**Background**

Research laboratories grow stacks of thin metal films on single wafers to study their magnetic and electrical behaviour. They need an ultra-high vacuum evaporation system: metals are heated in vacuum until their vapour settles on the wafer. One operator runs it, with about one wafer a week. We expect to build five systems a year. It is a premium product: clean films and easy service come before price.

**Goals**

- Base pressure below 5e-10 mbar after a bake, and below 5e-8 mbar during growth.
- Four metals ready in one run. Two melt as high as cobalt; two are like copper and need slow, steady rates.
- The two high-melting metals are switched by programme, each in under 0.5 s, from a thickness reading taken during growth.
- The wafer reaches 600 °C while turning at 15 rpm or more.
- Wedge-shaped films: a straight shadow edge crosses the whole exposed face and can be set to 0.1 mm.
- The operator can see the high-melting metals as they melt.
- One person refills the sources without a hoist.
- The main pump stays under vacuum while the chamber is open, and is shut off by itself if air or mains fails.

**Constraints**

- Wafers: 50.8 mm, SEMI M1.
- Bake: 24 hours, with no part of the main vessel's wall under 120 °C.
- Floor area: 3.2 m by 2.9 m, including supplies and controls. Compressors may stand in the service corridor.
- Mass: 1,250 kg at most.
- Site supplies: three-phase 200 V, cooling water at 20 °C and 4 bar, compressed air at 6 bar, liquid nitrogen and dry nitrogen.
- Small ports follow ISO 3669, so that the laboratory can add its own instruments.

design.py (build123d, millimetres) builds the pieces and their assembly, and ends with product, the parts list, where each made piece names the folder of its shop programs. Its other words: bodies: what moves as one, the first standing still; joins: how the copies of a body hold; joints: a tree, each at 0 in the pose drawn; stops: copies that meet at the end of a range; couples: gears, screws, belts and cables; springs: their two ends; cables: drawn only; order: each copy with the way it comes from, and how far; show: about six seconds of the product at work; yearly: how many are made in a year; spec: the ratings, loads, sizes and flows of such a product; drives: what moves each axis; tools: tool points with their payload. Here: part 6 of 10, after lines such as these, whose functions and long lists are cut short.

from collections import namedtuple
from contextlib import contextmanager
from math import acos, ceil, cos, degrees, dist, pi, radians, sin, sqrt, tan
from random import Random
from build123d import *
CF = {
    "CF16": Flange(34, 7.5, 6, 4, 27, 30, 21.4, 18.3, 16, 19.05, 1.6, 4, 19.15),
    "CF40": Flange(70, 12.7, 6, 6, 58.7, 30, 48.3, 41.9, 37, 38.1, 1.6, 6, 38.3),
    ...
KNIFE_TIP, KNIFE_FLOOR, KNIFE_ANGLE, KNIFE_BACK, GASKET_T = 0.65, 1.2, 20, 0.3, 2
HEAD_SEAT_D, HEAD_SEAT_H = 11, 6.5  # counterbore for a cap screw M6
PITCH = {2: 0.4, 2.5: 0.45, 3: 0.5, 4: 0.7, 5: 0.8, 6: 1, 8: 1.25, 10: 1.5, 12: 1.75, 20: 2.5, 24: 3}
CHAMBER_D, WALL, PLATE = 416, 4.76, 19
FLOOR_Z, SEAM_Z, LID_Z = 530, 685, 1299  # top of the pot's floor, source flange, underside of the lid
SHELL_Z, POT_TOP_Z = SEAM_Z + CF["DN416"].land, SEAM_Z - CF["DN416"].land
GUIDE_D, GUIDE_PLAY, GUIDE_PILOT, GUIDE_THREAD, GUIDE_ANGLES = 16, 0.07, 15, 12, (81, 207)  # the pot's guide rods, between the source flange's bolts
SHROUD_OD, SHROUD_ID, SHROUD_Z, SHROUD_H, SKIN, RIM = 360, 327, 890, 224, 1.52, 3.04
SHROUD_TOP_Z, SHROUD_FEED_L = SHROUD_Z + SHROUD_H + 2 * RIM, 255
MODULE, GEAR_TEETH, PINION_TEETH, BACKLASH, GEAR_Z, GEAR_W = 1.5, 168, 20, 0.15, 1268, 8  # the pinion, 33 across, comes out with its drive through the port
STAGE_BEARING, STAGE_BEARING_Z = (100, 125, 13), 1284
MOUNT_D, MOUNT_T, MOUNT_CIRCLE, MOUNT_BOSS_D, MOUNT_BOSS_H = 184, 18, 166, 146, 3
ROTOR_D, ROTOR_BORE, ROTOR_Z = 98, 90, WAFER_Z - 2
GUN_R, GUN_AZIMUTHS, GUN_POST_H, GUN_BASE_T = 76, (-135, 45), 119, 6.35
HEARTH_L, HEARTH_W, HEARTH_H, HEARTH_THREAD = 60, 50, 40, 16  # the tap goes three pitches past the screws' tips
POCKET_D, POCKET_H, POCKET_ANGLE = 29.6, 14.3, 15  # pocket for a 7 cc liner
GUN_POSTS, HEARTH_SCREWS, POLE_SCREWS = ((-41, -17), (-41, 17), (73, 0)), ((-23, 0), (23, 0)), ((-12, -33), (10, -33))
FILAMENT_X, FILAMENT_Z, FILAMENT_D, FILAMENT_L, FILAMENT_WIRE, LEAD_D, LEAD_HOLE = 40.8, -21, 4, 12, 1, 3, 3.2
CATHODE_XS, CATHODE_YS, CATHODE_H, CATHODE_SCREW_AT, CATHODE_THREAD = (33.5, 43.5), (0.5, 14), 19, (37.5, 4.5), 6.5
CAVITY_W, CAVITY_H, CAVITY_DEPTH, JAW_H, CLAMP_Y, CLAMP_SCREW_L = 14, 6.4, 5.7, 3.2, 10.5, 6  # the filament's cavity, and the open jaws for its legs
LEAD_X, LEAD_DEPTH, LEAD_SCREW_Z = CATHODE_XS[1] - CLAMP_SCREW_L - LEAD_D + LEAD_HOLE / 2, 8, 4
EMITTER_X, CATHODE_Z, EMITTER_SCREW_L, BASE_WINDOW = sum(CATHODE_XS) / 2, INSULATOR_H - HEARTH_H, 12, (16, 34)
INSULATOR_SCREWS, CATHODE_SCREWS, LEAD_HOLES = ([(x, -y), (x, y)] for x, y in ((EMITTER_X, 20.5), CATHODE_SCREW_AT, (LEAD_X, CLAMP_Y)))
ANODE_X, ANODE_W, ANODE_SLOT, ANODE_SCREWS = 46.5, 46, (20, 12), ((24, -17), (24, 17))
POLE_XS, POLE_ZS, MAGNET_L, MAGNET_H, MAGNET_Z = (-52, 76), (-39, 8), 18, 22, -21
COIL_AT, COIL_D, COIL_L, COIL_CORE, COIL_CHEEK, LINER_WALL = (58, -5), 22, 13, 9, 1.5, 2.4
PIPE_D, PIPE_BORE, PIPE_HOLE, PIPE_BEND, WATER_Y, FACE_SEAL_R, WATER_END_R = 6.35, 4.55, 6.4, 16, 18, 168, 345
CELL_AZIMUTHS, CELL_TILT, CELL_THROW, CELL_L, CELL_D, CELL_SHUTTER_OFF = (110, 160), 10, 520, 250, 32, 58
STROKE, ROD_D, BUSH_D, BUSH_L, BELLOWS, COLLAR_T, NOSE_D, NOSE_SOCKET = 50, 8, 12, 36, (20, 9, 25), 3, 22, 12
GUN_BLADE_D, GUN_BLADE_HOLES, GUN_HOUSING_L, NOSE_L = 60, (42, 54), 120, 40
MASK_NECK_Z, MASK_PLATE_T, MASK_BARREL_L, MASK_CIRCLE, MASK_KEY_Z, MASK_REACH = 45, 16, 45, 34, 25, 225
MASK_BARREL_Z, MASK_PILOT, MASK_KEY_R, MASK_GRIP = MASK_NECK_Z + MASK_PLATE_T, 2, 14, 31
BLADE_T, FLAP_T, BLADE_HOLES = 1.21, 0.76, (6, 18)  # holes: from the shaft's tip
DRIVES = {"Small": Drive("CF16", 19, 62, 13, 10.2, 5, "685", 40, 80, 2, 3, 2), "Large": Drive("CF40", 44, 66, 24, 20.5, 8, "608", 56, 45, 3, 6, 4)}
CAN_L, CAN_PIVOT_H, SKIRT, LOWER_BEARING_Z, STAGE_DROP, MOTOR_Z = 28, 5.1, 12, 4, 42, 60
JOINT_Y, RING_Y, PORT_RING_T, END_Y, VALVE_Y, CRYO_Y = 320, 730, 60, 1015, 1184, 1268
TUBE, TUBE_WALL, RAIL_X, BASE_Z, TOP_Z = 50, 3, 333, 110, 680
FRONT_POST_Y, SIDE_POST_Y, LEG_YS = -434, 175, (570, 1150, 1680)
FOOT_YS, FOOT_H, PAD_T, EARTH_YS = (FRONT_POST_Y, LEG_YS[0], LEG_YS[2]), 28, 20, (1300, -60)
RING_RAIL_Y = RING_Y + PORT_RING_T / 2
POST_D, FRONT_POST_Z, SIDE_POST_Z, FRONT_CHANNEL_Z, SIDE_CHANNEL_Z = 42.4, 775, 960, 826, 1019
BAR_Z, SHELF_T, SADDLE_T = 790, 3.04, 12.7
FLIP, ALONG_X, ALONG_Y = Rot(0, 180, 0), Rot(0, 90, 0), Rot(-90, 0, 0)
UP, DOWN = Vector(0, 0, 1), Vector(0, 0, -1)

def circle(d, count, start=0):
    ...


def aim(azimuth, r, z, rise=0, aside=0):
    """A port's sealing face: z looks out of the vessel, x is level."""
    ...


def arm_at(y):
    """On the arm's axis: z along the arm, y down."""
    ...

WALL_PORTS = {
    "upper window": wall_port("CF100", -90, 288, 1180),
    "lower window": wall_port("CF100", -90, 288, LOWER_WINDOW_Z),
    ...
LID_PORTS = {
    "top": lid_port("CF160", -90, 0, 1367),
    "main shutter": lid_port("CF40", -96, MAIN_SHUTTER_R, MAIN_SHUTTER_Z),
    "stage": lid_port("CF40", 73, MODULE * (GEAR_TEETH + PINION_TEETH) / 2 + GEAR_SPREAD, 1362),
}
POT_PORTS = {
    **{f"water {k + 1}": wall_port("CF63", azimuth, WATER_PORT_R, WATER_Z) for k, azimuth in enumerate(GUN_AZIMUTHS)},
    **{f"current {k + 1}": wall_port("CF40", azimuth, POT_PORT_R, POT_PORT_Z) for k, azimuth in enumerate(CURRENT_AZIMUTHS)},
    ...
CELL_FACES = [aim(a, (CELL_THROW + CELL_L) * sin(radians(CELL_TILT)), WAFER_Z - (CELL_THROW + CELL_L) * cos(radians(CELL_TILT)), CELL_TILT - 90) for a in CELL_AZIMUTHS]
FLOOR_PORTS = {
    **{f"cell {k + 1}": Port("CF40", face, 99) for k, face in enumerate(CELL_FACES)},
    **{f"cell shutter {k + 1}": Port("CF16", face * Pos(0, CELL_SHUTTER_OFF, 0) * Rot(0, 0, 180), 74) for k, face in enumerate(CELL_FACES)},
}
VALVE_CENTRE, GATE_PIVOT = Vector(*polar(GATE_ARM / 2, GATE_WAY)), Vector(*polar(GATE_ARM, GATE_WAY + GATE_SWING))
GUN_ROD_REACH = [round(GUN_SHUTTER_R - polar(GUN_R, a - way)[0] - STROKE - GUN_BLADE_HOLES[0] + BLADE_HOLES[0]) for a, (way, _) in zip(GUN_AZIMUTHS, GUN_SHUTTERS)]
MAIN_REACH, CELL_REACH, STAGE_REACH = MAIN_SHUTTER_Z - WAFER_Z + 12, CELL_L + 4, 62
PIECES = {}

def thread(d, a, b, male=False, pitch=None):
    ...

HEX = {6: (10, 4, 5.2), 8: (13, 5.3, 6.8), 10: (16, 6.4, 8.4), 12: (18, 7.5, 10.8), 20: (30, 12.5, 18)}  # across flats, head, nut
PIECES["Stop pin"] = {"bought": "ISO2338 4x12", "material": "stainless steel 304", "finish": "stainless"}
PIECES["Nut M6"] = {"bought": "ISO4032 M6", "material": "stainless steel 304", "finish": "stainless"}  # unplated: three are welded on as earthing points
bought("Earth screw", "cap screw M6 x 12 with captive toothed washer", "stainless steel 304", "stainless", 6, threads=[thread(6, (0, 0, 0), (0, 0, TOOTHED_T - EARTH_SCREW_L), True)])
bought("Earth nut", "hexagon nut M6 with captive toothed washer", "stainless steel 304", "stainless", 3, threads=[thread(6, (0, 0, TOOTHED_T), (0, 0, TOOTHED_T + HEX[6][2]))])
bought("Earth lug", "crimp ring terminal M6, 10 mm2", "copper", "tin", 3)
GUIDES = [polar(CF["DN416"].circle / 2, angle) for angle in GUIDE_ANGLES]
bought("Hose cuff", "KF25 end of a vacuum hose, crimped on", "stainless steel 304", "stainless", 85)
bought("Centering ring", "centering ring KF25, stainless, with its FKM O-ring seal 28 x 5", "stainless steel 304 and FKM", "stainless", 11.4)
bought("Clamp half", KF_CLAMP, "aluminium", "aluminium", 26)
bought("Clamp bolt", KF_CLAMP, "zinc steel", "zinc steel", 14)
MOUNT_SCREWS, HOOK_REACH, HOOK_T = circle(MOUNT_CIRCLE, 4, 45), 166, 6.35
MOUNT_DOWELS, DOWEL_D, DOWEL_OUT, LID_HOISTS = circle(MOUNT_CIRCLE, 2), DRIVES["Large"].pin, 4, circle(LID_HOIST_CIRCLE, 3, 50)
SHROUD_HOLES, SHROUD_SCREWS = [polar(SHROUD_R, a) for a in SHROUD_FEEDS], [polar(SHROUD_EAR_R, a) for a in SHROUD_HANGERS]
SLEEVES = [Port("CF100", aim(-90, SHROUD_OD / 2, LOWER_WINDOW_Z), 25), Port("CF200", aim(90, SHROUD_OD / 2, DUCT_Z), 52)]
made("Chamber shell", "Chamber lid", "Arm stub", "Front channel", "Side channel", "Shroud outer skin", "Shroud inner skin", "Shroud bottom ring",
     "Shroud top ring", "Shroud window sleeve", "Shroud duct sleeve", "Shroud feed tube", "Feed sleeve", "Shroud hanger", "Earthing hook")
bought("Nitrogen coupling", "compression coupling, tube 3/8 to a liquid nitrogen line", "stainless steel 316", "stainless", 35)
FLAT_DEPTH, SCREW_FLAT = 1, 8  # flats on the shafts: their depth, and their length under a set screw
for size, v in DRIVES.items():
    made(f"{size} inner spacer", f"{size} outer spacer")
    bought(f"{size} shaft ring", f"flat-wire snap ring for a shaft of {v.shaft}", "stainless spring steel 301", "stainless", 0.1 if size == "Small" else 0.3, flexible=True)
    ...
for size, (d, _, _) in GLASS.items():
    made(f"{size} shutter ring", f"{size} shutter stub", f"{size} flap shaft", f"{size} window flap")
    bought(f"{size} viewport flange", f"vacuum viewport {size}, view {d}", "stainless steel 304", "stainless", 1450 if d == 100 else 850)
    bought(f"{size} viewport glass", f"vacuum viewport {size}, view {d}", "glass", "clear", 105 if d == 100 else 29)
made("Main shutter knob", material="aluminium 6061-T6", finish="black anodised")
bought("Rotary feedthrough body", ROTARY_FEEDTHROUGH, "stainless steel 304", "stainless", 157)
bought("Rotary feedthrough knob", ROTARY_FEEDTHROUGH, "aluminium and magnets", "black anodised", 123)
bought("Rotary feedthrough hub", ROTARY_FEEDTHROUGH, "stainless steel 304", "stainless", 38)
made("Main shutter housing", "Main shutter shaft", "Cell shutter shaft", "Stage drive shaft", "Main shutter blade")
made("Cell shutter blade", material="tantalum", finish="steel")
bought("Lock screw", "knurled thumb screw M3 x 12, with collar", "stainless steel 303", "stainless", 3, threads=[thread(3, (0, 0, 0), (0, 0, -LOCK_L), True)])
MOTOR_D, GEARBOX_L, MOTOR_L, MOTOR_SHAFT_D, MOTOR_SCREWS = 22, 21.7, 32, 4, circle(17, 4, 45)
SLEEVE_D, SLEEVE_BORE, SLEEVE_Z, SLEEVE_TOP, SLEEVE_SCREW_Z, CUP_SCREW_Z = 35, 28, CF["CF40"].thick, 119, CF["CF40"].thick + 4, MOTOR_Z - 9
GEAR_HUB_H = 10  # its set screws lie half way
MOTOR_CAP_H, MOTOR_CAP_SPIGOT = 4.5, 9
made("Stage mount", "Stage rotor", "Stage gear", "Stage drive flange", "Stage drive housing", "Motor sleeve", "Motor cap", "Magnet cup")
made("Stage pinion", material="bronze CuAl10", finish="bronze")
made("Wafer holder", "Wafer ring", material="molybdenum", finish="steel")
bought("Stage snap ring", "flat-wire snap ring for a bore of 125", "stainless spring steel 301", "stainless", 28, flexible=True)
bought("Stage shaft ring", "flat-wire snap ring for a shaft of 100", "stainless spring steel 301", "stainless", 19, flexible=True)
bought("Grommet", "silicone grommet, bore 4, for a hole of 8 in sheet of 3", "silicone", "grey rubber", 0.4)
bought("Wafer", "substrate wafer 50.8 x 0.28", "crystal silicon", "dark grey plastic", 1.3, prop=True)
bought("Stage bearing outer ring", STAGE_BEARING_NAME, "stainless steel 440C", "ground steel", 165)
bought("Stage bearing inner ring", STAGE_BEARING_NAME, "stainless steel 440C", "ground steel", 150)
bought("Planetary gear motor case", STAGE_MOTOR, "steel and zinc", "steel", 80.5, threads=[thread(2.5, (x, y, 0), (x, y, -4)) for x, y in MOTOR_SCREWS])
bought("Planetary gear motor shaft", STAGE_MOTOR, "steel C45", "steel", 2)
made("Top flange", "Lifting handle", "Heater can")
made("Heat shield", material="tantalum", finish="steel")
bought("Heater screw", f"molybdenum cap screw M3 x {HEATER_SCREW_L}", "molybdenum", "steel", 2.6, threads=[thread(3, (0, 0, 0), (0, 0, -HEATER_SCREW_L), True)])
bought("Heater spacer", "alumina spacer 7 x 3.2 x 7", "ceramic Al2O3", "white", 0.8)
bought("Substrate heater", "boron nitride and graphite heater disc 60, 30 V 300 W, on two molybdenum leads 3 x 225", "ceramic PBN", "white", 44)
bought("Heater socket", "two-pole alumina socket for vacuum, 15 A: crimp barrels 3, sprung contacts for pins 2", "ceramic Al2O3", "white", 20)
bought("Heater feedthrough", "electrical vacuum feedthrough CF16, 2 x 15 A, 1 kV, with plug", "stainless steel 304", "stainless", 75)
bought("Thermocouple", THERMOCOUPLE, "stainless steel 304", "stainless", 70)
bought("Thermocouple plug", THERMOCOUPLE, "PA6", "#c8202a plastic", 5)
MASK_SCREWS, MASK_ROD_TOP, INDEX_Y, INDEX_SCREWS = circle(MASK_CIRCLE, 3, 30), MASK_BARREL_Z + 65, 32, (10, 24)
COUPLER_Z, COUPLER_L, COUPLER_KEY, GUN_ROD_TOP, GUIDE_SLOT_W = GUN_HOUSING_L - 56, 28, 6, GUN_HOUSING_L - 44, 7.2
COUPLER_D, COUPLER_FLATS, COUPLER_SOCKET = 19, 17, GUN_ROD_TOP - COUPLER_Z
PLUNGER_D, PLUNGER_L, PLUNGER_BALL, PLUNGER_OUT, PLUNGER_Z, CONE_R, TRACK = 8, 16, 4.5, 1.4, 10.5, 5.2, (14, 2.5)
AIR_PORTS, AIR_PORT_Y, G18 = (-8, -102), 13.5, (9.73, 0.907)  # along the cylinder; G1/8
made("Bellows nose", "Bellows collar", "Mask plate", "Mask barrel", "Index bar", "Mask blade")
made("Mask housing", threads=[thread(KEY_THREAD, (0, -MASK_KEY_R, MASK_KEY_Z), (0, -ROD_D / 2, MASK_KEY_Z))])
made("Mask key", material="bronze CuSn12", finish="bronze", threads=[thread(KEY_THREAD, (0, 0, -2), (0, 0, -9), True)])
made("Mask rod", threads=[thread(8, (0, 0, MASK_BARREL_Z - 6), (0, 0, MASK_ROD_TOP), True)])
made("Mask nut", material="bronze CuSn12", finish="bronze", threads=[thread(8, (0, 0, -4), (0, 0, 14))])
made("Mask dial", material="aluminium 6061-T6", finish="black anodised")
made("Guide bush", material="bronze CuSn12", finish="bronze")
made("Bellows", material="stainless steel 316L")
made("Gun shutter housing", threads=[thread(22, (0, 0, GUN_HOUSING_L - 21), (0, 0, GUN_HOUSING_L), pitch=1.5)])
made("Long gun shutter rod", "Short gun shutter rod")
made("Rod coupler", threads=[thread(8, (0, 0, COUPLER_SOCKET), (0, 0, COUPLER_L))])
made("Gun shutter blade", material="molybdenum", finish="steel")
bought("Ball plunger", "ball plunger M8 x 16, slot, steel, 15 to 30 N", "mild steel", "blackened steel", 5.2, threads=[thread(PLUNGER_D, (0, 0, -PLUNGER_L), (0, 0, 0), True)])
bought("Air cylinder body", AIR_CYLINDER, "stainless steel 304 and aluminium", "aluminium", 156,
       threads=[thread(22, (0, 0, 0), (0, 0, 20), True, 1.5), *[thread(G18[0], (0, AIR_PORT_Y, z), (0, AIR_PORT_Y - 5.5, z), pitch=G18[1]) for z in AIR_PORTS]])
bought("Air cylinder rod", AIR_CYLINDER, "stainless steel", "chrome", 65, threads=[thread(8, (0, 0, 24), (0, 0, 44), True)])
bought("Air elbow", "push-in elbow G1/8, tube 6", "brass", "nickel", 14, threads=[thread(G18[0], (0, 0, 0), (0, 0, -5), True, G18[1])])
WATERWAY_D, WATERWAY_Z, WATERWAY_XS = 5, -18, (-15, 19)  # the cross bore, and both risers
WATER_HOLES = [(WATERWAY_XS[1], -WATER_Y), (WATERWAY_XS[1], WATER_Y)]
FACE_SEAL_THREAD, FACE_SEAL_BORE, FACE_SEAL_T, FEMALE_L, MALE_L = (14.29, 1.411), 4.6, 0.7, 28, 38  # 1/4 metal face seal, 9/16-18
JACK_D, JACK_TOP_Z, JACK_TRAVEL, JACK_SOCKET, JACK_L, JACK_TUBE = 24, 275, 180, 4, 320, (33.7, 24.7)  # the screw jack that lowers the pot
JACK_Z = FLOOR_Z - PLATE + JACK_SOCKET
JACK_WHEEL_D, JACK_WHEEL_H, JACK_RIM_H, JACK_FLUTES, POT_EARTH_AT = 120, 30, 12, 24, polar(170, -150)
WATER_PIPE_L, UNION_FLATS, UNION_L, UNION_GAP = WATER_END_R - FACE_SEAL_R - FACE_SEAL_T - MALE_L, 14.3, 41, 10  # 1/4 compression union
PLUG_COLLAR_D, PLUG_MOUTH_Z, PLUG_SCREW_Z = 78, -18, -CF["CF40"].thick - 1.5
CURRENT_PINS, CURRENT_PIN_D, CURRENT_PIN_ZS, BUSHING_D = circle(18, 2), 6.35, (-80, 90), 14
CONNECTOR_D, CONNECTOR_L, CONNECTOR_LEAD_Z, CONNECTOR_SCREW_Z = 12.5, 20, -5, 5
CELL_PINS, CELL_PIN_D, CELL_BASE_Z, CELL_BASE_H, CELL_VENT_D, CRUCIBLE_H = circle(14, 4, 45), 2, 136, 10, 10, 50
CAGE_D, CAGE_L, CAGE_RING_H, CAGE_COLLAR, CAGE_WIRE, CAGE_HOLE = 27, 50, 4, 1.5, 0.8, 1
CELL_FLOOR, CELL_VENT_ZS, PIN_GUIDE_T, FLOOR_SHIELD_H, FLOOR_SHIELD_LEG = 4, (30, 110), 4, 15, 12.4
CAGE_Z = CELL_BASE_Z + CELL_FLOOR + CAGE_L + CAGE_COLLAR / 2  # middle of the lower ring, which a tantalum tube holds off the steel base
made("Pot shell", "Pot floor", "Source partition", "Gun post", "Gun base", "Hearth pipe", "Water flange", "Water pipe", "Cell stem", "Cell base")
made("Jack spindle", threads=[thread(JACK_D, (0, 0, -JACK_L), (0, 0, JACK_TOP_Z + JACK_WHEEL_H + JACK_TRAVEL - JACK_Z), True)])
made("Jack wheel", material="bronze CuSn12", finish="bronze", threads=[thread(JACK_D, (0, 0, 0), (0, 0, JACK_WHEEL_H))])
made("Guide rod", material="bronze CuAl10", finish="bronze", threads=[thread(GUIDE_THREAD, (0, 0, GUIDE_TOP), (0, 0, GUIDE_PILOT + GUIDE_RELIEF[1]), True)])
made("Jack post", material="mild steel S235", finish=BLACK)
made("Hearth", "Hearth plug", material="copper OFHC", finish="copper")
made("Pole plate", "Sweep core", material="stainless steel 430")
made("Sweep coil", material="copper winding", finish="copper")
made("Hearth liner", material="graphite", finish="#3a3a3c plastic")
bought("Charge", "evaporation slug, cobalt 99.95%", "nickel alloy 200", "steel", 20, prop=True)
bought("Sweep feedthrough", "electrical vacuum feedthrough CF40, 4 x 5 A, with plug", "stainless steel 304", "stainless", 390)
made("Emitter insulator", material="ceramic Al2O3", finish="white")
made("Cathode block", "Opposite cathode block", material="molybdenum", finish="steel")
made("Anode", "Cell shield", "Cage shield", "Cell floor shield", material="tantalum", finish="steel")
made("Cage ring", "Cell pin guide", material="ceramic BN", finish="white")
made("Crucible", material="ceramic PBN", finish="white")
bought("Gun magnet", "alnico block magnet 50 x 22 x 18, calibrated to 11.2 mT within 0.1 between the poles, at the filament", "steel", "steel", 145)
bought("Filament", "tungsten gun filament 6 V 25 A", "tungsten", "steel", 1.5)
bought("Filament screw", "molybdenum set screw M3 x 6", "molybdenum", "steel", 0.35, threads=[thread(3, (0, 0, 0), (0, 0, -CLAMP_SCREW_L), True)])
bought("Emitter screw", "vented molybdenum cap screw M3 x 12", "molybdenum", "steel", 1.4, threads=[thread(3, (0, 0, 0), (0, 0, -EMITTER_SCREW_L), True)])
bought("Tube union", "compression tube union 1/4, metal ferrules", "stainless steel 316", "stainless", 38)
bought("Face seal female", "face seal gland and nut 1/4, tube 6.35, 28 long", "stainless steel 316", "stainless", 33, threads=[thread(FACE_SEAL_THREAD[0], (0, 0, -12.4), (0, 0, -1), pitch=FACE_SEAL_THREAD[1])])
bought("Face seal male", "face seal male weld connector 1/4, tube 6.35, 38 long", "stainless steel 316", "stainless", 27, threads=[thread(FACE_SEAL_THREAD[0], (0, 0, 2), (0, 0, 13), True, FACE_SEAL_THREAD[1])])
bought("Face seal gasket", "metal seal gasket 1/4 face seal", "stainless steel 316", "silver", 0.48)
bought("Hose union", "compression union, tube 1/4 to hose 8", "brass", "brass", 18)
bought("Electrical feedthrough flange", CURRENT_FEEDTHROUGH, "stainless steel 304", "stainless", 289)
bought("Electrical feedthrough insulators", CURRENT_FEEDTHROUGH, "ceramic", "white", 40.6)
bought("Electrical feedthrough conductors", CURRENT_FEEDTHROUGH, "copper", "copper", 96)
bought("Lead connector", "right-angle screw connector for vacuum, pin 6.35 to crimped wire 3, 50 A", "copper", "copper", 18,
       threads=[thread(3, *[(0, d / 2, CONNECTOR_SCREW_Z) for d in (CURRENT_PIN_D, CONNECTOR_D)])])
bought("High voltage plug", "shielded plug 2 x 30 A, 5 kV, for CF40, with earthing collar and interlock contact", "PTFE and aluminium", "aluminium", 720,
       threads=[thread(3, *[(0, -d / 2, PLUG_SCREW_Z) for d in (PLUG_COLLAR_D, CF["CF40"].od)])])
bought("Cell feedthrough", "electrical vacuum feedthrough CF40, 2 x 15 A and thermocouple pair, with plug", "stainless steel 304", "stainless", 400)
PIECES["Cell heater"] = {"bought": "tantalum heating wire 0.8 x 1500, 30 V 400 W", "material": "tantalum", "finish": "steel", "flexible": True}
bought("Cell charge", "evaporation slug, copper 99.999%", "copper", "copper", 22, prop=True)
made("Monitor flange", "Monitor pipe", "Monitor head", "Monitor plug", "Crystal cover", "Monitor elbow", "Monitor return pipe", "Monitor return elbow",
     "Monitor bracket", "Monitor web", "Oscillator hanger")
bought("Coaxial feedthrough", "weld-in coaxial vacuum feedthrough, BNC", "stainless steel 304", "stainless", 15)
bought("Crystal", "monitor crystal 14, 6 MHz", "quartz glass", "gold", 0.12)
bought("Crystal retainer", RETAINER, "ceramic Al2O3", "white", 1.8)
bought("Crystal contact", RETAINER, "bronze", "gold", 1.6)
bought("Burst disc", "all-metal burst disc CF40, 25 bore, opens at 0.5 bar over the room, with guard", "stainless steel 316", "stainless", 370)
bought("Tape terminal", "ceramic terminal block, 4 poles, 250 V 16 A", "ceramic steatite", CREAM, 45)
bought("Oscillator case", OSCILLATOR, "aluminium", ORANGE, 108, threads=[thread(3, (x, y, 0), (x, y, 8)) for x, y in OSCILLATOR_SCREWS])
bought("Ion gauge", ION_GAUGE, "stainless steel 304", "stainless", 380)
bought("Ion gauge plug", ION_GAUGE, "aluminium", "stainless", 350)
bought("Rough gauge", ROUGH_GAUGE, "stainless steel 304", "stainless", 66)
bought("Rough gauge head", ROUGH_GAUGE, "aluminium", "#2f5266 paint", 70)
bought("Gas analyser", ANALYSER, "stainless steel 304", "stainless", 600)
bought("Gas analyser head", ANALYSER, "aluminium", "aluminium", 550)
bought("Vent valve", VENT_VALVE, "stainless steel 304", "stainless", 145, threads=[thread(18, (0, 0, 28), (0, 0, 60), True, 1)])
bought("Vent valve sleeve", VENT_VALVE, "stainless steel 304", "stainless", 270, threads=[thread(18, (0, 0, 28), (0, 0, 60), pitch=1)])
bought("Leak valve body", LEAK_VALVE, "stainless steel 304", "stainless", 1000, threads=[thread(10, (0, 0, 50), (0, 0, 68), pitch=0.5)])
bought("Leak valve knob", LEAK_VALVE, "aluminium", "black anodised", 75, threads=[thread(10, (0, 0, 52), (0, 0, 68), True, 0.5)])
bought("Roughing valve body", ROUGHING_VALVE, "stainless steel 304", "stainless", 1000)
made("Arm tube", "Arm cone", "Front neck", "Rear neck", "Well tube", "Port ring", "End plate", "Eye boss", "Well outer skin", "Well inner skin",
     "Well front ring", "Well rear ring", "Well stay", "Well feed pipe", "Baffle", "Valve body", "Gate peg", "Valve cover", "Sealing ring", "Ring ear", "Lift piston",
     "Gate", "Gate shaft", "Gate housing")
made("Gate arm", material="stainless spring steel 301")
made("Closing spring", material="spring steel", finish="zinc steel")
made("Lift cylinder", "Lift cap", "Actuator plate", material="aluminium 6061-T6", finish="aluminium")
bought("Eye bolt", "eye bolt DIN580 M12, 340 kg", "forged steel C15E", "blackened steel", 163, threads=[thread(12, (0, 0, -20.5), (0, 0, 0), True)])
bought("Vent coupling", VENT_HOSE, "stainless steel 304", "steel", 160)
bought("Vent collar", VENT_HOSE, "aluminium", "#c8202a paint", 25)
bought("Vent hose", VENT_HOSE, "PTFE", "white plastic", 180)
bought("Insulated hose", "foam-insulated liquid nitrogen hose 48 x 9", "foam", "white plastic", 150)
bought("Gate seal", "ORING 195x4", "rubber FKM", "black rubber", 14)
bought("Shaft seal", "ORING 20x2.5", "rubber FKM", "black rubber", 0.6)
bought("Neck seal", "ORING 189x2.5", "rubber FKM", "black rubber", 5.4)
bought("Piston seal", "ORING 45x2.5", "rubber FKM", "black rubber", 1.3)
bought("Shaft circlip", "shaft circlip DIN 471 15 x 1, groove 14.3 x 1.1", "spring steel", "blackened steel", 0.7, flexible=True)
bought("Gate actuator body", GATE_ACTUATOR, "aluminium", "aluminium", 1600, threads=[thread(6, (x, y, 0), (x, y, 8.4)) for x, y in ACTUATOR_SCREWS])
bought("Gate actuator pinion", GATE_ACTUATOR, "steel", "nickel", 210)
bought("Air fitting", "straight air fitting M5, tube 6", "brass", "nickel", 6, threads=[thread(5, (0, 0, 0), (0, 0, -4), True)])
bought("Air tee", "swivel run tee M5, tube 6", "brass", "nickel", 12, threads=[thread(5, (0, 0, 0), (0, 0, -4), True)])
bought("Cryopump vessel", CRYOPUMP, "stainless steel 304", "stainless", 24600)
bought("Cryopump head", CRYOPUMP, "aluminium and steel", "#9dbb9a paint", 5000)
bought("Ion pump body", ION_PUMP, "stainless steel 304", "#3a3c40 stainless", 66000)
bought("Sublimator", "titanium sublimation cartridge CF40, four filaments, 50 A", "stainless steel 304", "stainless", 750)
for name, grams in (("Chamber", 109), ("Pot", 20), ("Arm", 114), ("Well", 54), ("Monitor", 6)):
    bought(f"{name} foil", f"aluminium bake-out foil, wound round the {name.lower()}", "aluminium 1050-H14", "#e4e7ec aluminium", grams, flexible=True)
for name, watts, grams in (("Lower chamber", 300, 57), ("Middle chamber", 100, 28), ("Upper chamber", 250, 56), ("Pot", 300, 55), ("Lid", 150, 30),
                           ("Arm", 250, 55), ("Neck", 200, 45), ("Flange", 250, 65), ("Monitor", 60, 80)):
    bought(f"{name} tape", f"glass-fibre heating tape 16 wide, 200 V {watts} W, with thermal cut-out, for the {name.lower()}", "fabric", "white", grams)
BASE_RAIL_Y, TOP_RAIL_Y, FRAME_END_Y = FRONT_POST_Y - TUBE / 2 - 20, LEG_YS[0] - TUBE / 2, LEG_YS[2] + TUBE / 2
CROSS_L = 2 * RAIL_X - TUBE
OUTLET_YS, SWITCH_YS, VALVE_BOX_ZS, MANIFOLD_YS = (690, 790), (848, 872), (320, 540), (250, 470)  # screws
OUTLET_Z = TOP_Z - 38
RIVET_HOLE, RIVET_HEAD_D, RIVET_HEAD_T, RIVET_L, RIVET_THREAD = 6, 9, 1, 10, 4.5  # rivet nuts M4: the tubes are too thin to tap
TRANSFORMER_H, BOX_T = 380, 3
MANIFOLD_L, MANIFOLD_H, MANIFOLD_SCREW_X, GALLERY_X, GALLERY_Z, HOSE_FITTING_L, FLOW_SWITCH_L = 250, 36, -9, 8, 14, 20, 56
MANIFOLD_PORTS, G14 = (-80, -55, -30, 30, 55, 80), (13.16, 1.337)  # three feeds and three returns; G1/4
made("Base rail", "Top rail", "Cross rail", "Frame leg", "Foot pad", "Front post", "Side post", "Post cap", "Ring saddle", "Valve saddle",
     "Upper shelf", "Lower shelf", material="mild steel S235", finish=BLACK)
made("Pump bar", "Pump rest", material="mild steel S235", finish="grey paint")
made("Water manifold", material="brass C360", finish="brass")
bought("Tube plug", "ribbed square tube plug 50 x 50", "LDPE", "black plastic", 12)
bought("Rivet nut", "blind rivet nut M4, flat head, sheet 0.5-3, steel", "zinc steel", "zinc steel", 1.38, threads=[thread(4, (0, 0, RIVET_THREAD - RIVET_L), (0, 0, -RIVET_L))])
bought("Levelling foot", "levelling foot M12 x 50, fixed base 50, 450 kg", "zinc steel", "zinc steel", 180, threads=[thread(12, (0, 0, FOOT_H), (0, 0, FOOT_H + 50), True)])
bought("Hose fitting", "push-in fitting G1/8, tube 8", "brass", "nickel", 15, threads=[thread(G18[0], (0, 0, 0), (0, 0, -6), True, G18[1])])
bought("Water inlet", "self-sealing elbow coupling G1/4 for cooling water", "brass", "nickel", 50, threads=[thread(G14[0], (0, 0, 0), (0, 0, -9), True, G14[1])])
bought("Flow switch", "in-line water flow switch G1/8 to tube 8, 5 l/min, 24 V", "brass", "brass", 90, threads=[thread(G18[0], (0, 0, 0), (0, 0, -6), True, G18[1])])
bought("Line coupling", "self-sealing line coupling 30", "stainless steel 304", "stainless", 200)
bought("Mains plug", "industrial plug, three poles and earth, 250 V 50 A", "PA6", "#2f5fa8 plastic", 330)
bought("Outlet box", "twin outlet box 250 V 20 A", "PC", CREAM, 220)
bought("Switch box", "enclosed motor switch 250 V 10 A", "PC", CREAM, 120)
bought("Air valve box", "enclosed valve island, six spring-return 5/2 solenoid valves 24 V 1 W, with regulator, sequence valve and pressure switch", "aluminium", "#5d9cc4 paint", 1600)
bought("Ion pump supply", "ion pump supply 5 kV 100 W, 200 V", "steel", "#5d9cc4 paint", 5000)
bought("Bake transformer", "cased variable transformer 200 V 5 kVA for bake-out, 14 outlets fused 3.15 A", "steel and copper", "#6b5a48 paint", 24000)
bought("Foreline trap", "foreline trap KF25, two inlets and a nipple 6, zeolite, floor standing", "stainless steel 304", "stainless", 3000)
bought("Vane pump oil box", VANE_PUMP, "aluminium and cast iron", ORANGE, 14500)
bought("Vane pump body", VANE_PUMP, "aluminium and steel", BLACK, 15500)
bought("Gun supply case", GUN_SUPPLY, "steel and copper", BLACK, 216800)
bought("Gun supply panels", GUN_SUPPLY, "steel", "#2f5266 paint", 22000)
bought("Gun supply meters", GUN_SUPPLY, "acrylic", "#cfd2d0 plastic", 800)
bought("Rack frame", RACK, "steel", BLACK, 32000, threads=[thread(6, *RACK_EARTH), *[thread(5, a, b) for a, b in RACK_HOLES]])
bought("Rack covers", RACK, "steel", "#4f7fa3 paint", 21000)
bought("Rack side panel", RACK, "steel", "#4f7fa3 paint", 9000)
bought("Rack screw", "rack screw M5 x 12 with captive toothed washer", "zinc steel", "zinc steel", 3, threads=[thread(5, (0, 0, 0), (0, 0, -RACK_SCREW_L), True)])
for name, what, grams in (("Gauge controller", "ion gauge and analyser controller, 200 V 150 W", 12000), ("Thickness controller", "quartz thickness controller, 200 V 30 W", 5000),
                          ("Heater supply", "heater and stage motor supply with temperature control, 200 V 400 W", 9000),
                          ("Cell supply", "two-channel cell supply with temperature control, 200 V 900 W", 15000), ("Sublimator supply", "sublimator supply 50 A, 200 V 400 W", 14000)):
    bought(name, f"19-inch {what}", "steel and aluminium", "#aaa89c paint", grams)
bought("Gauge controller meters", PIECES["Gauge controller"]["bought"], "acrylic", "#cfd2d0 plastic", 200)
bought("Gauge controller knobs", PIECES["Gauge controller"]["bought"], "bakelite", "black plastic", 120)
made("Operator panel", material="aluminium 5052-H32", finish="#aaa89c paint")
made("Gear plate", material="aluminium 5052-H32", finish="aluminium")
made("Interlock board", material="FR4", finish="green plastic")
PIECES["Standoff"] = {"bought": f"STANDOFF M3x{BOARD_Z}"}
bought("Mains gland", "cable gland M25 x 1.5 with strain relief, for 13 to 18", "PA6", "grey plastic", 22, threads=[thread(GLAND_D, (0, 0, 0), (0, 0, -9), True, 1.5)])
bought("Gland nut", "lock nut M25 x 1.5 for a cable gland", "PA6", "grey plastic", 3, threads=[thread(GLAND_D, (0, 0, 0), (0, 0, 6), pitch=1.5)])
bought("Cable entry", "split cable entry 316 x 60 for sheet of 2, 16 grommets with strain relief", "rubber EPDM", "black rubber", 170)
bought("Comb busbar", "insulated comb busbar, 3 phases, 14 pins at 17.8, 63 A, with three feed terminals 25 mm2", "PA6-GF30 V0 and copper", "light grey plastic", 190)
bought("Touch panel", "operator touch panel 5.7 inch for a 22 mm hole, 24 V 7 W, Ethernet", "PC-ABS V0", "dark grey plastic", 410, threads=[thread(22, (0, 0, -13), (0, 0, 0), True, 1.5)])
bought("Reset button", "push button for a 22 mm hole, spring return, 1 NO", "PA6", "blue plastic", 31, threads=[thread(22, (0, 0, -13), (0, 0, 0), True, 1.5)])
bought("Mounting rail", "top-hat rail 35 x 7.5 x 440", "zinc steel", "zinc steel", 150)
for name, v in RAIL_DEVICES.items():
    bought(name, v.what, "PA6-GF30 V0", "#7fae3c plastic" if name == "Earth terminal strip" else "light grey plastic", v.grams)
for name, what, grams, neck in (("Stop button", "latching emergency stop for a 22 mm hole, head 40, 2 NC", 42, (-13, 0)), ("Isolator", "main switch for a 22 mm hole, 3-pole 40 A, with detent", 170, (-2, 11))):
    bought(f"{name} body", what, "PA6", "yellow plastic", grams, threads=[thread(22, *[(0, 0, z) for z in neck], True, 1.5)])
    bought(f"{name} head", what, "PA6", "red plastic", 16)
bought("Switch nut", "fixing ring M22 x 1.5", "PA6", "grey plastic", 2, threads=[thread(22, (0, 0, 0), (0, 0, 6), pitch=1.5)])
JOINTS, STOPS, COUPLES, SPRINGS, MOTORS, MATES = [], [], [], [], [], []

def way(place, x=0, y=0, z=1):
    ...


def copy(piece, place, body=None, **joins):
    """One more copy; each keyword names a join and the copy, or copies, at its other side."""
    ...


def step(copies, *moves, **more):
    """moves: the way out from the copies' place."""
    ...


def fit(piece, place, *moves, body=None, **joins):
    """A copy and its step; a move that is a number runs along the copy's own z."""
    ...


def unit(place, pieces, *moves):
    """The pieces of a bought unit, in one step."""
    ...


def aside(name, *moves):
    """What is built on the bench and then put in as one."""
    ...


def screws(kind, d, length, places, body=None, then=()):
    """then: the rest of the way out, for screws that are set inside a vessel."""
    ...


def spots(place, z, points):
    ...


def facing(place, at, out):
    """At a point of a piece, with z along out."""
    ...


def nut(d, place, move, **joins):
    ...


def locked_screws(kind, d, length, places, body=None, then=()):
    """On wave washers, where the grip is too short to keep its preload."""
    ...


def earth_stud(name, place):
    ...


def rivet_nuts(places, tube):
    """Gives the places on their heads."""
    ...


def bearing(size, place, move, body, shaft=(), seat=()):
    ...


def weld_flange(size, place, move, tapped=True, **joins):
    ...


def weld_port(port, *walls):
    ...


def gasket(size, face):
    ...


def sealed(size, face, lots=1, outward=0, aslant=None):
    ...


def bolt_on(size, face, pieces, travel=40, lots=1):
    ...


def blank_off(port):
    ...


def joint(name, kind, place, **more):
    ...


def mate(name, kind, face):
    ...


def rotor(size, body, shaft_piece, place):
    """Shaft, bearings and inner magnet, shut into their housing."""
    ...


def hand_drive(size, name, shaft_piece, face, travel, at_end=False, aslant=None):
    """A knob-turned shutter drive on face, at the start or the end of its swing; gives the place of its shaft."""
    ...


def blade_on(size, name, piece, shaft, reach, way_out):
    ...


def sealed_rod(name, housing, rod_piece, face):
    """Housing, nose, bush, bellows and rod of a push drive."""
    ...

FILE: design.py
def build_frame():
    sides, mid = (-RAIL_X, RAIL_X), BASE_Z - TUBE / 2
    left = fit("Base rail", Pos(-RAIL_X, BASE_RAIL_Y, mid) * ALONG_Y)
    low = step([copy("Cross rail", Pos(-CROSS_L / 2, y, mid) * ALONG_X, weld=left) for y in (FRONT_POST_Y, *LEG_YS, (TUBE + JACK_TUBE[0]) / 2)], UP * 80)
    rails = [left, fit("Base rail", Pos(RAIL_X, BASE_RAIL_Y, mid) * ALONG_Y, UP * 80, weld=low)]
    step([copy("Foot pad", Pos(x, y, BASE_Z - TUBE - PAD_T), weld=rail) for x, rail in zip(sides, rails) for y in FOOT_YS], DOWN * 30)
    fit("Jack post", Pos(0, 0, BASE_Z - TUBE), (0, -30, 0), weld=low[-1])
    lower = fit("Lower shelf", Pos(0, sum(LEG_YS[:2]) / 2, BASE_Z), 50, weld=low[1:3])
    tops = []
    for x, rail in zip(sides, rails):
        legs = step([copy("Frame leg", Pos(x, y, BASE_Z), weld=rail) for y in LEG_YS], UP * 50)
        tops.append(fit("Top rail", Pos(x, TOP_RAIL_Y, TOP_Z - TUBE / 2) * ALONG_Y, UP * 50, weld=legs))
    high = step([copy("Cross rail", Pos(-CROSS_L / 2, y, TOP_Z - TUBE / 2) * ALONG_X, weld=tops) for y in (RING_RAIL_Y, *LEG_YS)], UP * 80)
    upper = fit("Upper shelf", Pos(0, 960, TOP_Z), 50, weld=tops)
    fit("Ring saddle", Pos(0, RING_RAIL_Y, TOP_Z) * Rot(90, 0, 0), UP * 50, weld=high[0])
    fit("Valve saddle", Pos(VALVE_CENTRE.X, LEG_YS[1], TOP_Z) * Rot(90, 0, 0), UP * 50, weld=high[2])
    posts = [("Front post", 0, FRONT_POST_Y, FRONT_POST_Z, FRONT_CHANNEL_Z, low[0]), *[("Side post", x, SIDE_POST_Y, SIDE_POST_Z, SIDE_CHANNEL_Z, rail) for x, rail in zip(sides, rails)]]
    for piece, x, y, top, _, rail in posts:
        fit("Post cap", Pos(x, y, top), 40, weld=fit(piece, Pos(x, y, BASE_Z), 50, weld=rail))
    bosses = {name: (rails[k], Pos(sides[k], y, BASE_Z) * Rot(0, 0, turn)) for name, k, y, turn in (("rear", 0, EARTH_YS[0], 180), ("right", 1, EARTH_YS[1], 0), ("left", 0, EARTH_YS[1], -90))}
    for rail, place in bosses.values():
        nut(6, place, 20, weld=rail)
    for k, foot in enumerate(Pos(x, y, 0) for x in sides for y in FOOT_YS):
        with aside(f"foot {k + 1}", DOWN * 50):
            fit("Levelling foot", foot)
            nut(12, foot * Pos(0, 0, BASE_Z - TUBE - PAD_T - HEX[12][2]), 60)
    for name, (_, place) in bosses.items():
        earth_stud(name, place * Pos(0, 0, HEX[6][2]))
    for tubes, z, ends in ((rails, mid, (BASE_RAIL_Y, FRAME_END_Y + 20)), (tops, TOP_Z - TUBE / 2, (TOP_RAIL_Y, FRAME_END_Y))):
        for y, out in zip(ends, (-1, 1)):
            step([copy("Tube plug", Pos(x, y, z) * Rot(-90 * out, 0, 0), press=tube) for x, tube in zip(sides, tubes)], (0, 30 * out, 0))
    for _, x, y, top, seat, _ in posts:
        screws("Stud", 20, 160, [Pos(x, y, top + 118)])
        nut(20, Pos(x, y, seat - HEX[20][2]), 100)
    fit("Bake transformer", Pos(165, 970, BASE_Z + SHELF_T), UP * 5, (600, 0, 0), rests=lower)
    fit("Foreline trap", Pos(225, 700, BASE_Z + SHELF_T), UP * 5, (400, 0, 0), rests=lower)
    fit("Ion pump supply", Pos(175, 960, TOP_Z + SHELF_T), 200, rests=upper)
    outside = RAIL_X + TUBE / 2
    for piece, holes in (("Outlet box", OUTLET_YS), ("Switch box", SWITCH_YS)):
        heads = rivet_nuts([Pos(outside, y, OUTLET_Z) * ALONG_X for y in holes], tops[1])
        fit(piece, Pos(outside + RIVET_HEAD_T, sum(holes) / 2, OUTLET_Z) * ALONG_X, 40)
        screws("Cap screw", 4, 14, [head * Pos(0, 0, BOX_T) for head in heads])
    heads = rivet_nuts([Pos(outside, LEG_YS[1], z) * ALONG_X for z in VALVE_BOX_ZS], legs[1])
    fit("Air valve box", Pos(outside + RIVET_HEAD_T, LEG_YS[1], 0), (80, 0, 0))
    screws("Cap screw", 4, 14, [head * Pos(0, 0, BOX_T) for head in heads])
    rivet_nuts([Pos(RAIL_X, y, BASE_Z) for y in MANIFOLD_YS], rails[1])
    fit("Water manifold", MANIFOLD, 50)
    screws("Cap screw", 4, 55, [Pos(RAIL_X, y, BASE_Z + MANIFOLD_H) for y in MANIFOLD_YS])
    step([copy("Hose fitting" if k < 4 else "Flow switch", MANIFOLD * Pos(GALLERY_X, y, MANIFOLD_H)) for k, y in enumerate(MANIFOLD_PORTS)], UP * 20)
    for side in (-1, 1):
        fit("Water inlet", MANIFOLD * Pos(GALLERY_X, side * MANIFOLD_L / 2, GALLERY_Z) * Rot(-90 * side, 0, 0), 9.5, (60, 0, 0))
    return [Pos(x, y, seat + WALL) for _, x, y, _, seat, _ in posts]


def weld_chamber():
    shell = fit("Chamber shell", Pos(0, 0, SHELL_Z))
    weld_flange("DN416", SEAM, -40, False, weld=shell)
    PIECES["DN416 plain flange"]["threads"] = [thread(GUIDE_THREAD, (*at, GUIDE_PILOT), (*at, CF["DN416"].thick)) for at in GUIDES]
    stub = fit("Arm stub", arm_at(0), 200, weld=shell)
    weld_flange("DN400", arm_at(JOINT_Y) * FLIP, -40, False, weld=stub)
    fit("Front channel", Pos(0, FRONT_POST_Y, FRONT_CHANNEL_Z) * Rot(0, 0, -90), (0, -50, 0), weld=shell)
    for side in (-1, 1):
        fit("Side channel", Pos(side * RAIL_X, SIDE_POST_Y, SIDE_CHANNEL_Z) * Rot(0, 0, 90 - 90 * side), (50 * side, 0, 0), weld=stub)
    ports = {name: weld_port(port, shell) for name, port in WALL_PORTS.items()}
    with aside("lid", UP * 450):
        lid = fit("Chamber lid", Pos(0, 0, LID_Z), weld=shell)
        ports |= {name: weld_port(port, lid) for name, port in LID_PORTS.items()}
        sleeves = step([copy("Feed sleeve", Pos(x, y, LID_Z), weld=lid) for x, y in SHROUD_HOLES], UP * 30)
        step([copy("Shroud hanger", Pos(x, y, SHROUD_TOP_Z), weld=lid) for x, y in SHROUD_SCREWS], DOWN * 20)
    with aside("shroud", DOWN * 720):  # after the lid's weld; it comes out again when its pipes are cut free at the sleeves' caps, outside
        ring = fit("Shroud bottom ring", Pos(0, 0, SHROUD_Z))
        skins = [fit(f"Shroud {which} skin", Pos(0, 0, SHROUD_Z + RIM), 250, weld=ring) for which in ("inner", "outer")]
        for which, port in zip(("window", "duct"), SLEEVES):
            fit(f"Shroud {which} sleeve", port.face * Pos(0, 0, 1) * FLIP, -80, weld=skins)
        top = fit("Shroud top ring", Pos(0, 0, SHROUD_TOP_Z - RIM), 20, weld=skins)
        step([copy("Shroud feed tube", Pos(x, y, SHROUD_TOP_Z - RIM), weld=[top, cap]) for (x, y), cap in zip(SHROUD_HOLES, sleeves)], UP * 20)
    screws("Vented screw", 5, 12, [Pos(x, y, SHROUD_TOP_Z - RIM) * FLIP for x, y in SHROUD_SCREWS])
    for name in ("top", "lower window", "front window", "gauge", "front spare", "vent"):
        port = (WALL_PORTS | LID_PORTS)[name]
        mate(ports[name][1], f"{port.size} flange", port.face)
    return shell, stub


def fit_stage():
    face, body = LID_PORTS["stage"].face, "stage drive"
    mount_place = Pos(0, 0, LID_Z - MOUNT_T)
    with aside("stage", DOWN * 650):
        mount = fit("Stage mount", mount_place)
        step([copy("Stop pin", place * FLIP, press=mount) for place in spots(mount_place, MOUNT_T + DOWEL_OUT, MOUNT_DOWELS)], UP * 20)  # as dowels, they set the gears' centre distance
        fit("Stage rotor", Pos(0, 0, ROTOR_Z), 110, body="stage")
    screws("Vented screw", 6, 20, [place * FLIP for place in spots(mount_place, HEAD_SEAT_H, MOUNT_SCREWS)])
    seat, rings = (Pos(0, 0, STAGE_BEARING_Z + z) for z in (0, STAGE_BEARING[2]))
    step([copy("Stage bearing inner ring", seat, "stage"), copy("Stage bearing outer ring", seat)], UP * 100)  # through the top port
    fit("Stage snap ring", rings, 90)
    fit("Stage shaft ring", rings, 90, body="stage")
    gear_place = Pos(0, 0, GEAR_Z) * Rot(0, 0, face.orientation.Z - 90 + 180 / GEAR_TEETH)  # a gap takes a tooth of the pinion
    gear = fit("Stage gear", gear_place, -620, body="stage")
    for x, y in circle(2, 3):
        screws("Set screw", 3, 6, [facing(gear_place, (x * (ROTOR_D / 2 + 6), y * (ROTOR_D / 2 + 6), -GEAR_HUB_H / 2), (x, y, 0))], "stage", [way(gear_place, x, y, 0) * 10])
    with sealed("CF40", face), aside(body, UP * 130):
        fit("Stage drive housing", face, 70, weld=fit("Stage drive flange", face))
        magnet = rotor("Small", body, "Stage drive shaft", face * Pos(0, 0, -STAGE_DROP))
        pinion_place = face * Pos(0, 0, GEAR_Z - face.position.Z)
        pinion = fit("Stage pinion", pinion_place, -30, body=body)
        screws("Set screw", 3, 6, [facing(pinion_place, (0, 7.5, -GEAR_HUB_H / 2), (0, 1, 0))], body)
        with aside("stage motor", UP * 50):
            fit("Motor sleeve", face)
            motor_place = face * Pos(0, 0, MOTOR_Z) * FLIP * Rot(0, 0, -90)
            motor = step([copy(f"Planetary gear motor {part}", motor_place, on) for part, on in (("case", None), ("shaft", body))], UP * 80)
            screws("Cap screw", 2.5, 5, [place * FLIP for place in spots(face, MOTOR_Z - 2, MOTOR_SCREWS)])
            with aside("magnet cup", DOWN * 50):
                cup_place = face * Pos(0, 0, DRIVES["Small"].neck_z - STAGE_DROP + 0.5)
                fit("Small knob magnet", cup_place, -30, body=body, glue=fit("Magnet cup", cup_place, body=body), magnet=magnet)
            screws("Set screw", 3, 6, [facing(face, (0, -7.5, CUP_SCREW_Z), (0, -1, 0))], body, [way(face, 0, -12, 0)])
            fit("Motor cap", face * Pos(0, 0, SLEEVE_TOP), 20)
            fit("Grommet", face * Pos(0, 0, SLEEVE_TOP + MOTOR_CAP_H - RIM), 10)
        for side in (-1, 1):
            screws("Set screw", 3, 3, [facing(face, ((SLEEVE_BORE / 2 + 3) * side, 0, z), (side, 0, 0)) for z in (SLEEVE_SCREW_Z, SLEEVE_TOP - MOTOR_CAP_SPIGOT / 2)])
    joint("stage", "hinge", Pos(0, 0, STAGE_BEARING_Z))
    joint(body, "hinge", face)
    COUPLES.append({"follows": body, "drive": "stage", "ratio": -GEAR_TEETH / PINION_TEETH, "between": [pinion, gear]})
    MOTORS.append({"joint": "stage", "by": motor, "rated": 0.4, "peak": 0.5, "speed": 120, "brake": False})  # the magnets slip at about 0.12 N m


def fit_mask():
    face = WALL_PORTS["mask"].face
    barrel_place = face * Pos(0, 0, MASK_BARREL_Z)
    with sealed("CF40", face), aside("mask rod", way(face) * 250):
        bar = sealed_rod("mask", "Mask housing", "Mask rod", face)
        key = fit("Mask key", facing(face, (0, -MASK_KEY_R, MASK_KEY_Z), (0, -1, 0)), 25)
    fit("Mask plate", face * Pos(0, 0, MASK_NECK_Z), 100)
    with aside("mask barrel", way(face) * 80):
        barrel = fit("Mask barrel", barrel_place)
        rings = [bearing("6802", barrel_place * Pos(0, 0, z), move, "mask dial", seat=barrel)[0] for z, move in ((MASK_PILOT, -20), (MASK_BARREL_L - 5, 20))]
        spindle = fit("Mask nut", barrel_place, -80, body="mask dial", press=rings)
        fit("Shaft circlip", barrel_place * Pos(0, 0, MASK_BARREL_L), 30, body="mask dial")
    screws("Cap screw", 4, 55, spots(barrel_place, MASK_GRIP, MASK_SCREWS))
    dial_place = barrel_place * Pos(0, 0, MASK_BARREL_L)
    fit("Mask dial", dial_place, 40, body="mask dial")
    nose = CONE_R + PLUNGER_BALL / 2 * (sqrt(2) - 1) + PLUNGER_OUT
    fit("Ball plunger", facing(dial_place, (0, -nose, PLUNGER_Z), (0, 1, 0)), -25, body="mask dial")  # set with thread lock
    index = barrel_place * Pos(0, INDEX_Y, 0) * ALONG_Y
    fit("Index bar", index, 20)
    screws("Cap screw", 3, 8, spots(index, WALL, [(0, -z) for z in INDEX_SCREWS]))
    flat = face * Pos(0, FLAT_DEPTH - ROD_D / 2, -MASK_REACH)
    fit("Mask blade", flat, DOWN * 4, (0, 10, 0), DOWN * 30, (0, 60, 0), DOWN * 600, body="mask")
    for z, inward in zip(BLADE_HOLES, (1, 4)):
        locked_screws("Vented screw", 3, 8, [facing(flat, (0, -BLADE_T, z), (0, -1, 0))], "mask", [(0, inward, 0), (15, 0, -20), (30, 70, 0), DOWN * 600])
    joint("mask dial", "hinge", face, range=[0, 360 * STROKE / PITCH[8]])
    joint("mask", "slide", face * FLIP, range=[0, STROKE])
    COUPLES.append({"follows": "mask", "drive": "mask dial", "ratio": PITCH[8] / 360, "between": [bar, spindle]})
    STOPS.extend({"joint": "mask", "at": end, "between": [bar, key]} for end in (0, STROKE))


def fit_gun_shutter(k):
    name = f"gun shutter {k + 1}"
    face = WALL_PORTS[name].face
    cylinder = face * Pos(0, 0, GUN_HOUSING_L) * FLIP
    with sealed("CF40", face), aside(name, way(face) * (GUN_ROD_REACH[k] + 20)):
        sealed_rod(name, "Gun shutter housing", f"{('Long', 'Short')[k]} gun shutter rod", face)
        with aside(f"{name} cylinder", way(face) * 70):
            pair = step([copy("Air cylinder body", cylinder), copy("Air cylinder rod", cylinder, name)])
            fit("Rod coupler", face * Pos(0, 0, COUPLER_Z), -30, body=name)
        screws("Cap screw", 4, 14, [facing(face, (0, -COUPLER_FLATS / 2, COUPLER_Z + COUPLER_KEY), (0, -1, 0))], name)
    step([copy("Air elbow", cylinder * Pos(0, AIR_PORT_Y, z) * ALONG_Y * Rot(0, 0, 180 - 180 * k)) for z in AIR_PORTS], UP * 15)
    blade = face * Pos(0, FLAT_DEPTH - ROD_D / 2, BLADE_HOLES[0] - GUN_ROD_REACH[k] - GUN_BLADE_HOLES[0]) * Rot(90, 0, 0)
    fit("Gun shutter blade", blade, 100, body=name)
    locked_screws("Vented screw", 3, 8, spots(blade, BLADE_T, [(0, y) for y in GUN_BLADE_HOLES]), name)
    joint(name, "slide", cylinder, range=[0, STROKE])
    STOPS.extend({"joint": name, "at": end, "between": pair[::-1]} for end in (0, STROKE))
    MOTORS.append({"joint": name, "by": pair, "rated": 158, "peak": 188, "speed": 200, "brake": False})

def fit_gun(k, floor):
    gun = GUNS[k]
    base, seals = gun * Pos(0, 0, -HEARTH_H - GUN_BASE_T), [end * Pos(0, 0, FACE_SEAL_R - WATER_END_R) for end in WATER_ENDS[k]]
    step([copy("Gun post", place, weld=floor) for place in spots(base, -GUN_POST_H, GUN_POSTS)], UP * 170)
    with aside(f"gun {k + 1}", UP * 130):
        with aside(f"hearth {k + 1}"):  # brazed with silver in a vacuum furnace: no flux stays in it
            hearth = fit("Hearth", gun)
            for at, out in (((WATERWAY_XS[0], HEARTH_W / 2), (0, -1, 0)), *[((HEARTH_L / 2, y), (-1, 0, 0)) for _, y in WATER_HOLES]):
                fit("Hearth plug", facing(gun, (*at, WATERWAY_Z), out), -20, braze=hearth)
            fit("Gun base", base, -20)
            pipes = step([copy("Hearth pipe", place, braze=hearth) for place in spots(gun, 0, WATER_HOLES)], DOWN * 30)
        screws("Vented screw", 4, 20, [place * FLIP for place in spots(base, 0, HEARTH_SCREWS)])
        with aside(f"emitter {k + 1}", UP * 60):  # alumina grows a little more than molybdenum, so heat tightens all four screws
            foot, seat = (gun * Pos(0, 0, z) for z in (-HEARTH_H, CATHODE_Z))
            fit("Emitter insulator", foot)
            unit(seat, ["Cathode block", "Opposite cathode block"], UP * 20)
            step([copy("Emitter screw", place * FLIP) for place in spots(foot, 0, CATHODE_SCREWS)], DOWN * 20)
            step([copy("Filament screw", facing(seat, (CATHODE_XS[1], y, LEAD_SCREW_Z), (1, 0, 0))) for _, y in LEAD_HOLES], way(gun, 10, 0, 0))
        step([copy("Emitter screw", place) for place in spots(seat, 0, INSULATOR_SCREWS)], UP * 50)
        poles = []
        for side in (-1, 1):
            poles.append(fit("Pole plate", gun * Pos(0, side * (HEARTH_W + WALL) / 2 + WALL / 2, 0) * Rot(90, 0, 0), -20 * side))
            screws("Vented screw", 5, 12, [facing(gun, (x, side * (HEARTH_W / 2 + WALL), z), (0, side, 0)) for x, z in POLE_SCREWS])
            coil = facing(gun, (COIL_AT[0], side * (HEARTH_W / 2 + WALL), COIL_AT[1]), (0, side, 0))
            with aside(f"sweep coil {2 * k + len(poles)}", way(coil) * 20):
                step([copy("Sweep coil", coil * Pos(0, 0, COIL_CHEEK), linked=fit("Sweep core", coil))], in_place="wound")
            screws("Vented screw", 4, 20, [coil * Pos(0, 0, COIL_L + 2 * COIL_CHEEK)])
        fit("Filament", gun * Pos(FILAMENT_X, 0, FILAMENT_Z) * ALONG_Y, way(gun, 10, 0, 0), UP * 50)  # as it is changed, between the pole plates
        step([copy("Filament screw", gun * Pos(FILAMENT_X, y, FILAMENT_Z + FILAMENT_WIRE / 2 + CLAMP_SCREW_L)) for _, y in LEAD_HOLES], UP * 40)
        fit("Anode", gun * Rot(0, 0, -90), 60)
        screws("Vented screw", 3, 8, spots(gun, SKIN, ANODE_SCREWS))
        step([copy("Face seal female", seal * FLIP, weld=pipe) for seal, pipe in zip(seals, pipes)], way(gun, 30, 0, 0))
    screws("Vented screw", 5, 12, spots(base, GUN_BASE_T, GUN_POSTS))
    fit("Gun magnet", gun * Pos(-(HEARTH_L + MAGNET_L) / 2, 0, MAGNET_Z), 50, magnet=poles)
    fit("Charge", gun, 30, rests=fit("Hearth liner", gun, 30, rests=hearth))
    face = POT_PORTS[f"water {k + 1}"].face
    step([copy("Face seal gasket", seal) for seal in seals], way(face) * 110)
    with sealed("CF63", face), aside(f"water feedthrough {k + 1}", way(face) * 110):  # both nuts are drawn up from above, in the open pot
        plate = fit("Water flange", face)
        pipes = step([copy("Water pipe", place * Pos(0, 0, -WATER_PIPE_L), weld=plate) for place in WATER_ENDS[k]], way(face) * 110)
        step([copy("Face seal male", seal * Pos(0, 0, FACE_SEAL_T), weld=pipe) for seal, pipe in zip(seals, pipes)], way(face) * -20)
    step([copy("Hose union", place, crimp=pipe) for place, pipe in zip(WATER_ENDS[k], pipes)], way(face) * 20)
    mate(hearth, "pocket 7cc", gun * Pos(0, 0, -POCKET_H))


def fit_cell(k):
    face = CELL_FACES[k]
    inward = face * FLIP
    with sealed("CF40", face), aside(f"cell {k + 1}", way(face) * (CELL_L + 10)):
        stem = fit("Cell stem", inward * Pos(0, 0, -KNIFE_FLOOR))
        base = fit("Cell base", inward * Pos(0, 0, CELL_BASE_Z), 20, weld=stem)
        fit("Cell feedthrough", face, 200, weld=stem)
        floor, lower = inward * Pos(0, 0, CELL_BASE_Z + CELL_FLOOR), inward * Pos(0, 0, CAGE_Z)
        stand, under = fit("Cage shield", floor, 60, rests=base), fit("Cell pin guide", floor, 60, rests=base)
        for n in range(2):
            under = fit("Cell floor shield", floor * Pos(0, 0, PIN_GUIDE_T + n * FLOOR_SHIELD_H) * Rot(0, 0, 90 * n), 60, rests=under)
        with aside(f"heater cage {k + 1}", way(inward) * 20):
            spacer = fit("Cage shield", lower * Pos(0, 0, CAGE_COLLAR / 2), 20, rests=fit("Cage ring", lower, rests=stand))
            upper = fit("Cage ring", lower * Pos(0, 0, CAGE_L + CAGE_COLLAR), 20, rests=spacer)
            step([copy("Cell heater", lower, rests=upper)], in_place="threaded")
        shield = fit("Cell shield", inward * Pos(0, 0, CELL_BASE_Z + 2), 80, crimp=base)
        crucible = fit("Crucible", inward * Pos(0, 0, CELL_L), 60, rests=shield)
        fit("Cell charge", inward * Pos(0, 0, CELL_L + 1 - CRUCIBLE_H), 60, rests=crucible)
    name = f"cell shutter {k + 1}"
    shaft = hand_drive("Small", name, "Cell shutter shaft", FLOOR_PORTS[name].face, CELL_REACH + 10, aslant={1: CELL_AZIMUTHS[k] + 90})
    blade_on("Small", name, "Cell shutter blade", shaft, CELL_REACH, [way(face, 10, 0, 0), UP * 100])


def fit_pot():
    """Eye bolts in its flange's threads lift it onto the jack, before the chamber is set over it."""
    with aside("source pot", UP * 120):
        shell = fit("Pot shell", Pos(0, 0, FLOOR_Z))
        floor = fit("Pot floor", Pos(0, 0, FLOOR_Z - PLATE), -30, weld=shell)
        weld_flange("DN416", SEAM * FLIP, -40, weld=shell)
        fit("Jack spindle", Pos(0, 0, JACK_Z), -20, weld=floor)
        for ports, wall in ((POT_PORTS, shell), (FLOOR_PORTS, floor)):
            for port in ports.values():
                weld_port(port, wall)
        fit("Source partition", aim(GUN_AZIMUTHS[0], 0, FLOOR_Z), UP * 170, weld=floor)
        for k in range(2):
            fit_gun(k, floor)
        for k in range(2):
            fit_cell(k)
            bolt_on("CF40", POT_PORTS[f"sweep {k + 1}"].face, ["Sweep feedthrough"], 100)
        blank_off(POT_PORTS["spare"])
        for name in ("current 1", "current 2", "spare current"):
            bolt_on("CF40", POT_PORTS[name].face, [f"Electrical feedthrough {part}" for part in ("flange", "insulators", "conductors")], 100)
        for k in (1, 2):
            for tip in spots(POT_PORTS[f"current {k}"].face, CURRENT_PIN_ZS[0], CURRENT_PINS):
                fit("Lead connector", tip, -12, UP * 100)
                screws("Set screw", 3, 3, [facing(tip, (0, CURRENT_PIN_D / 2 + 3, CONNECTOR_SCREW_Z), (0, 1, 0))], then=[UP * 100])
        wheel = fit("Jack wheel", Pos(0, 0, JACK_TOP_Z), -120, body="jack wheel")
        earth_stud("pot", Pos(*POT_EARTH_AT, FLOOR_Z - PLATE) * FLIP)
        gasket("DN416", SEAM)
    joint("jack wheel", "screw", Pos(0, 0, JACK_TOP_Z), pitch=PITCH[JACK_D], range=[0, 360 * JACK_TRAVEL / PITCH[JACK_D]])  # with the pot bolted up, it climbs the spindle
    STOPS.append({"joint": "jack wheel", "at": 0, "between": [wheel, "Jack post-1"]})
    return shell


def fit_plugs():
    for k in (1, 2):
        face = POT_PORTS[f"current {k}"].face
        fit("High voltage plug", face, 120, press=f"Electrical feedthrough conductors-{k}")  # sprung contacts grip the pins and the flange's rim
        screws("Cap screw", 3, 8, [facing(face, (0, -PLUG_COLLAR_D / 2, PLUG_SCREW_Z), (0, -1, 0))])
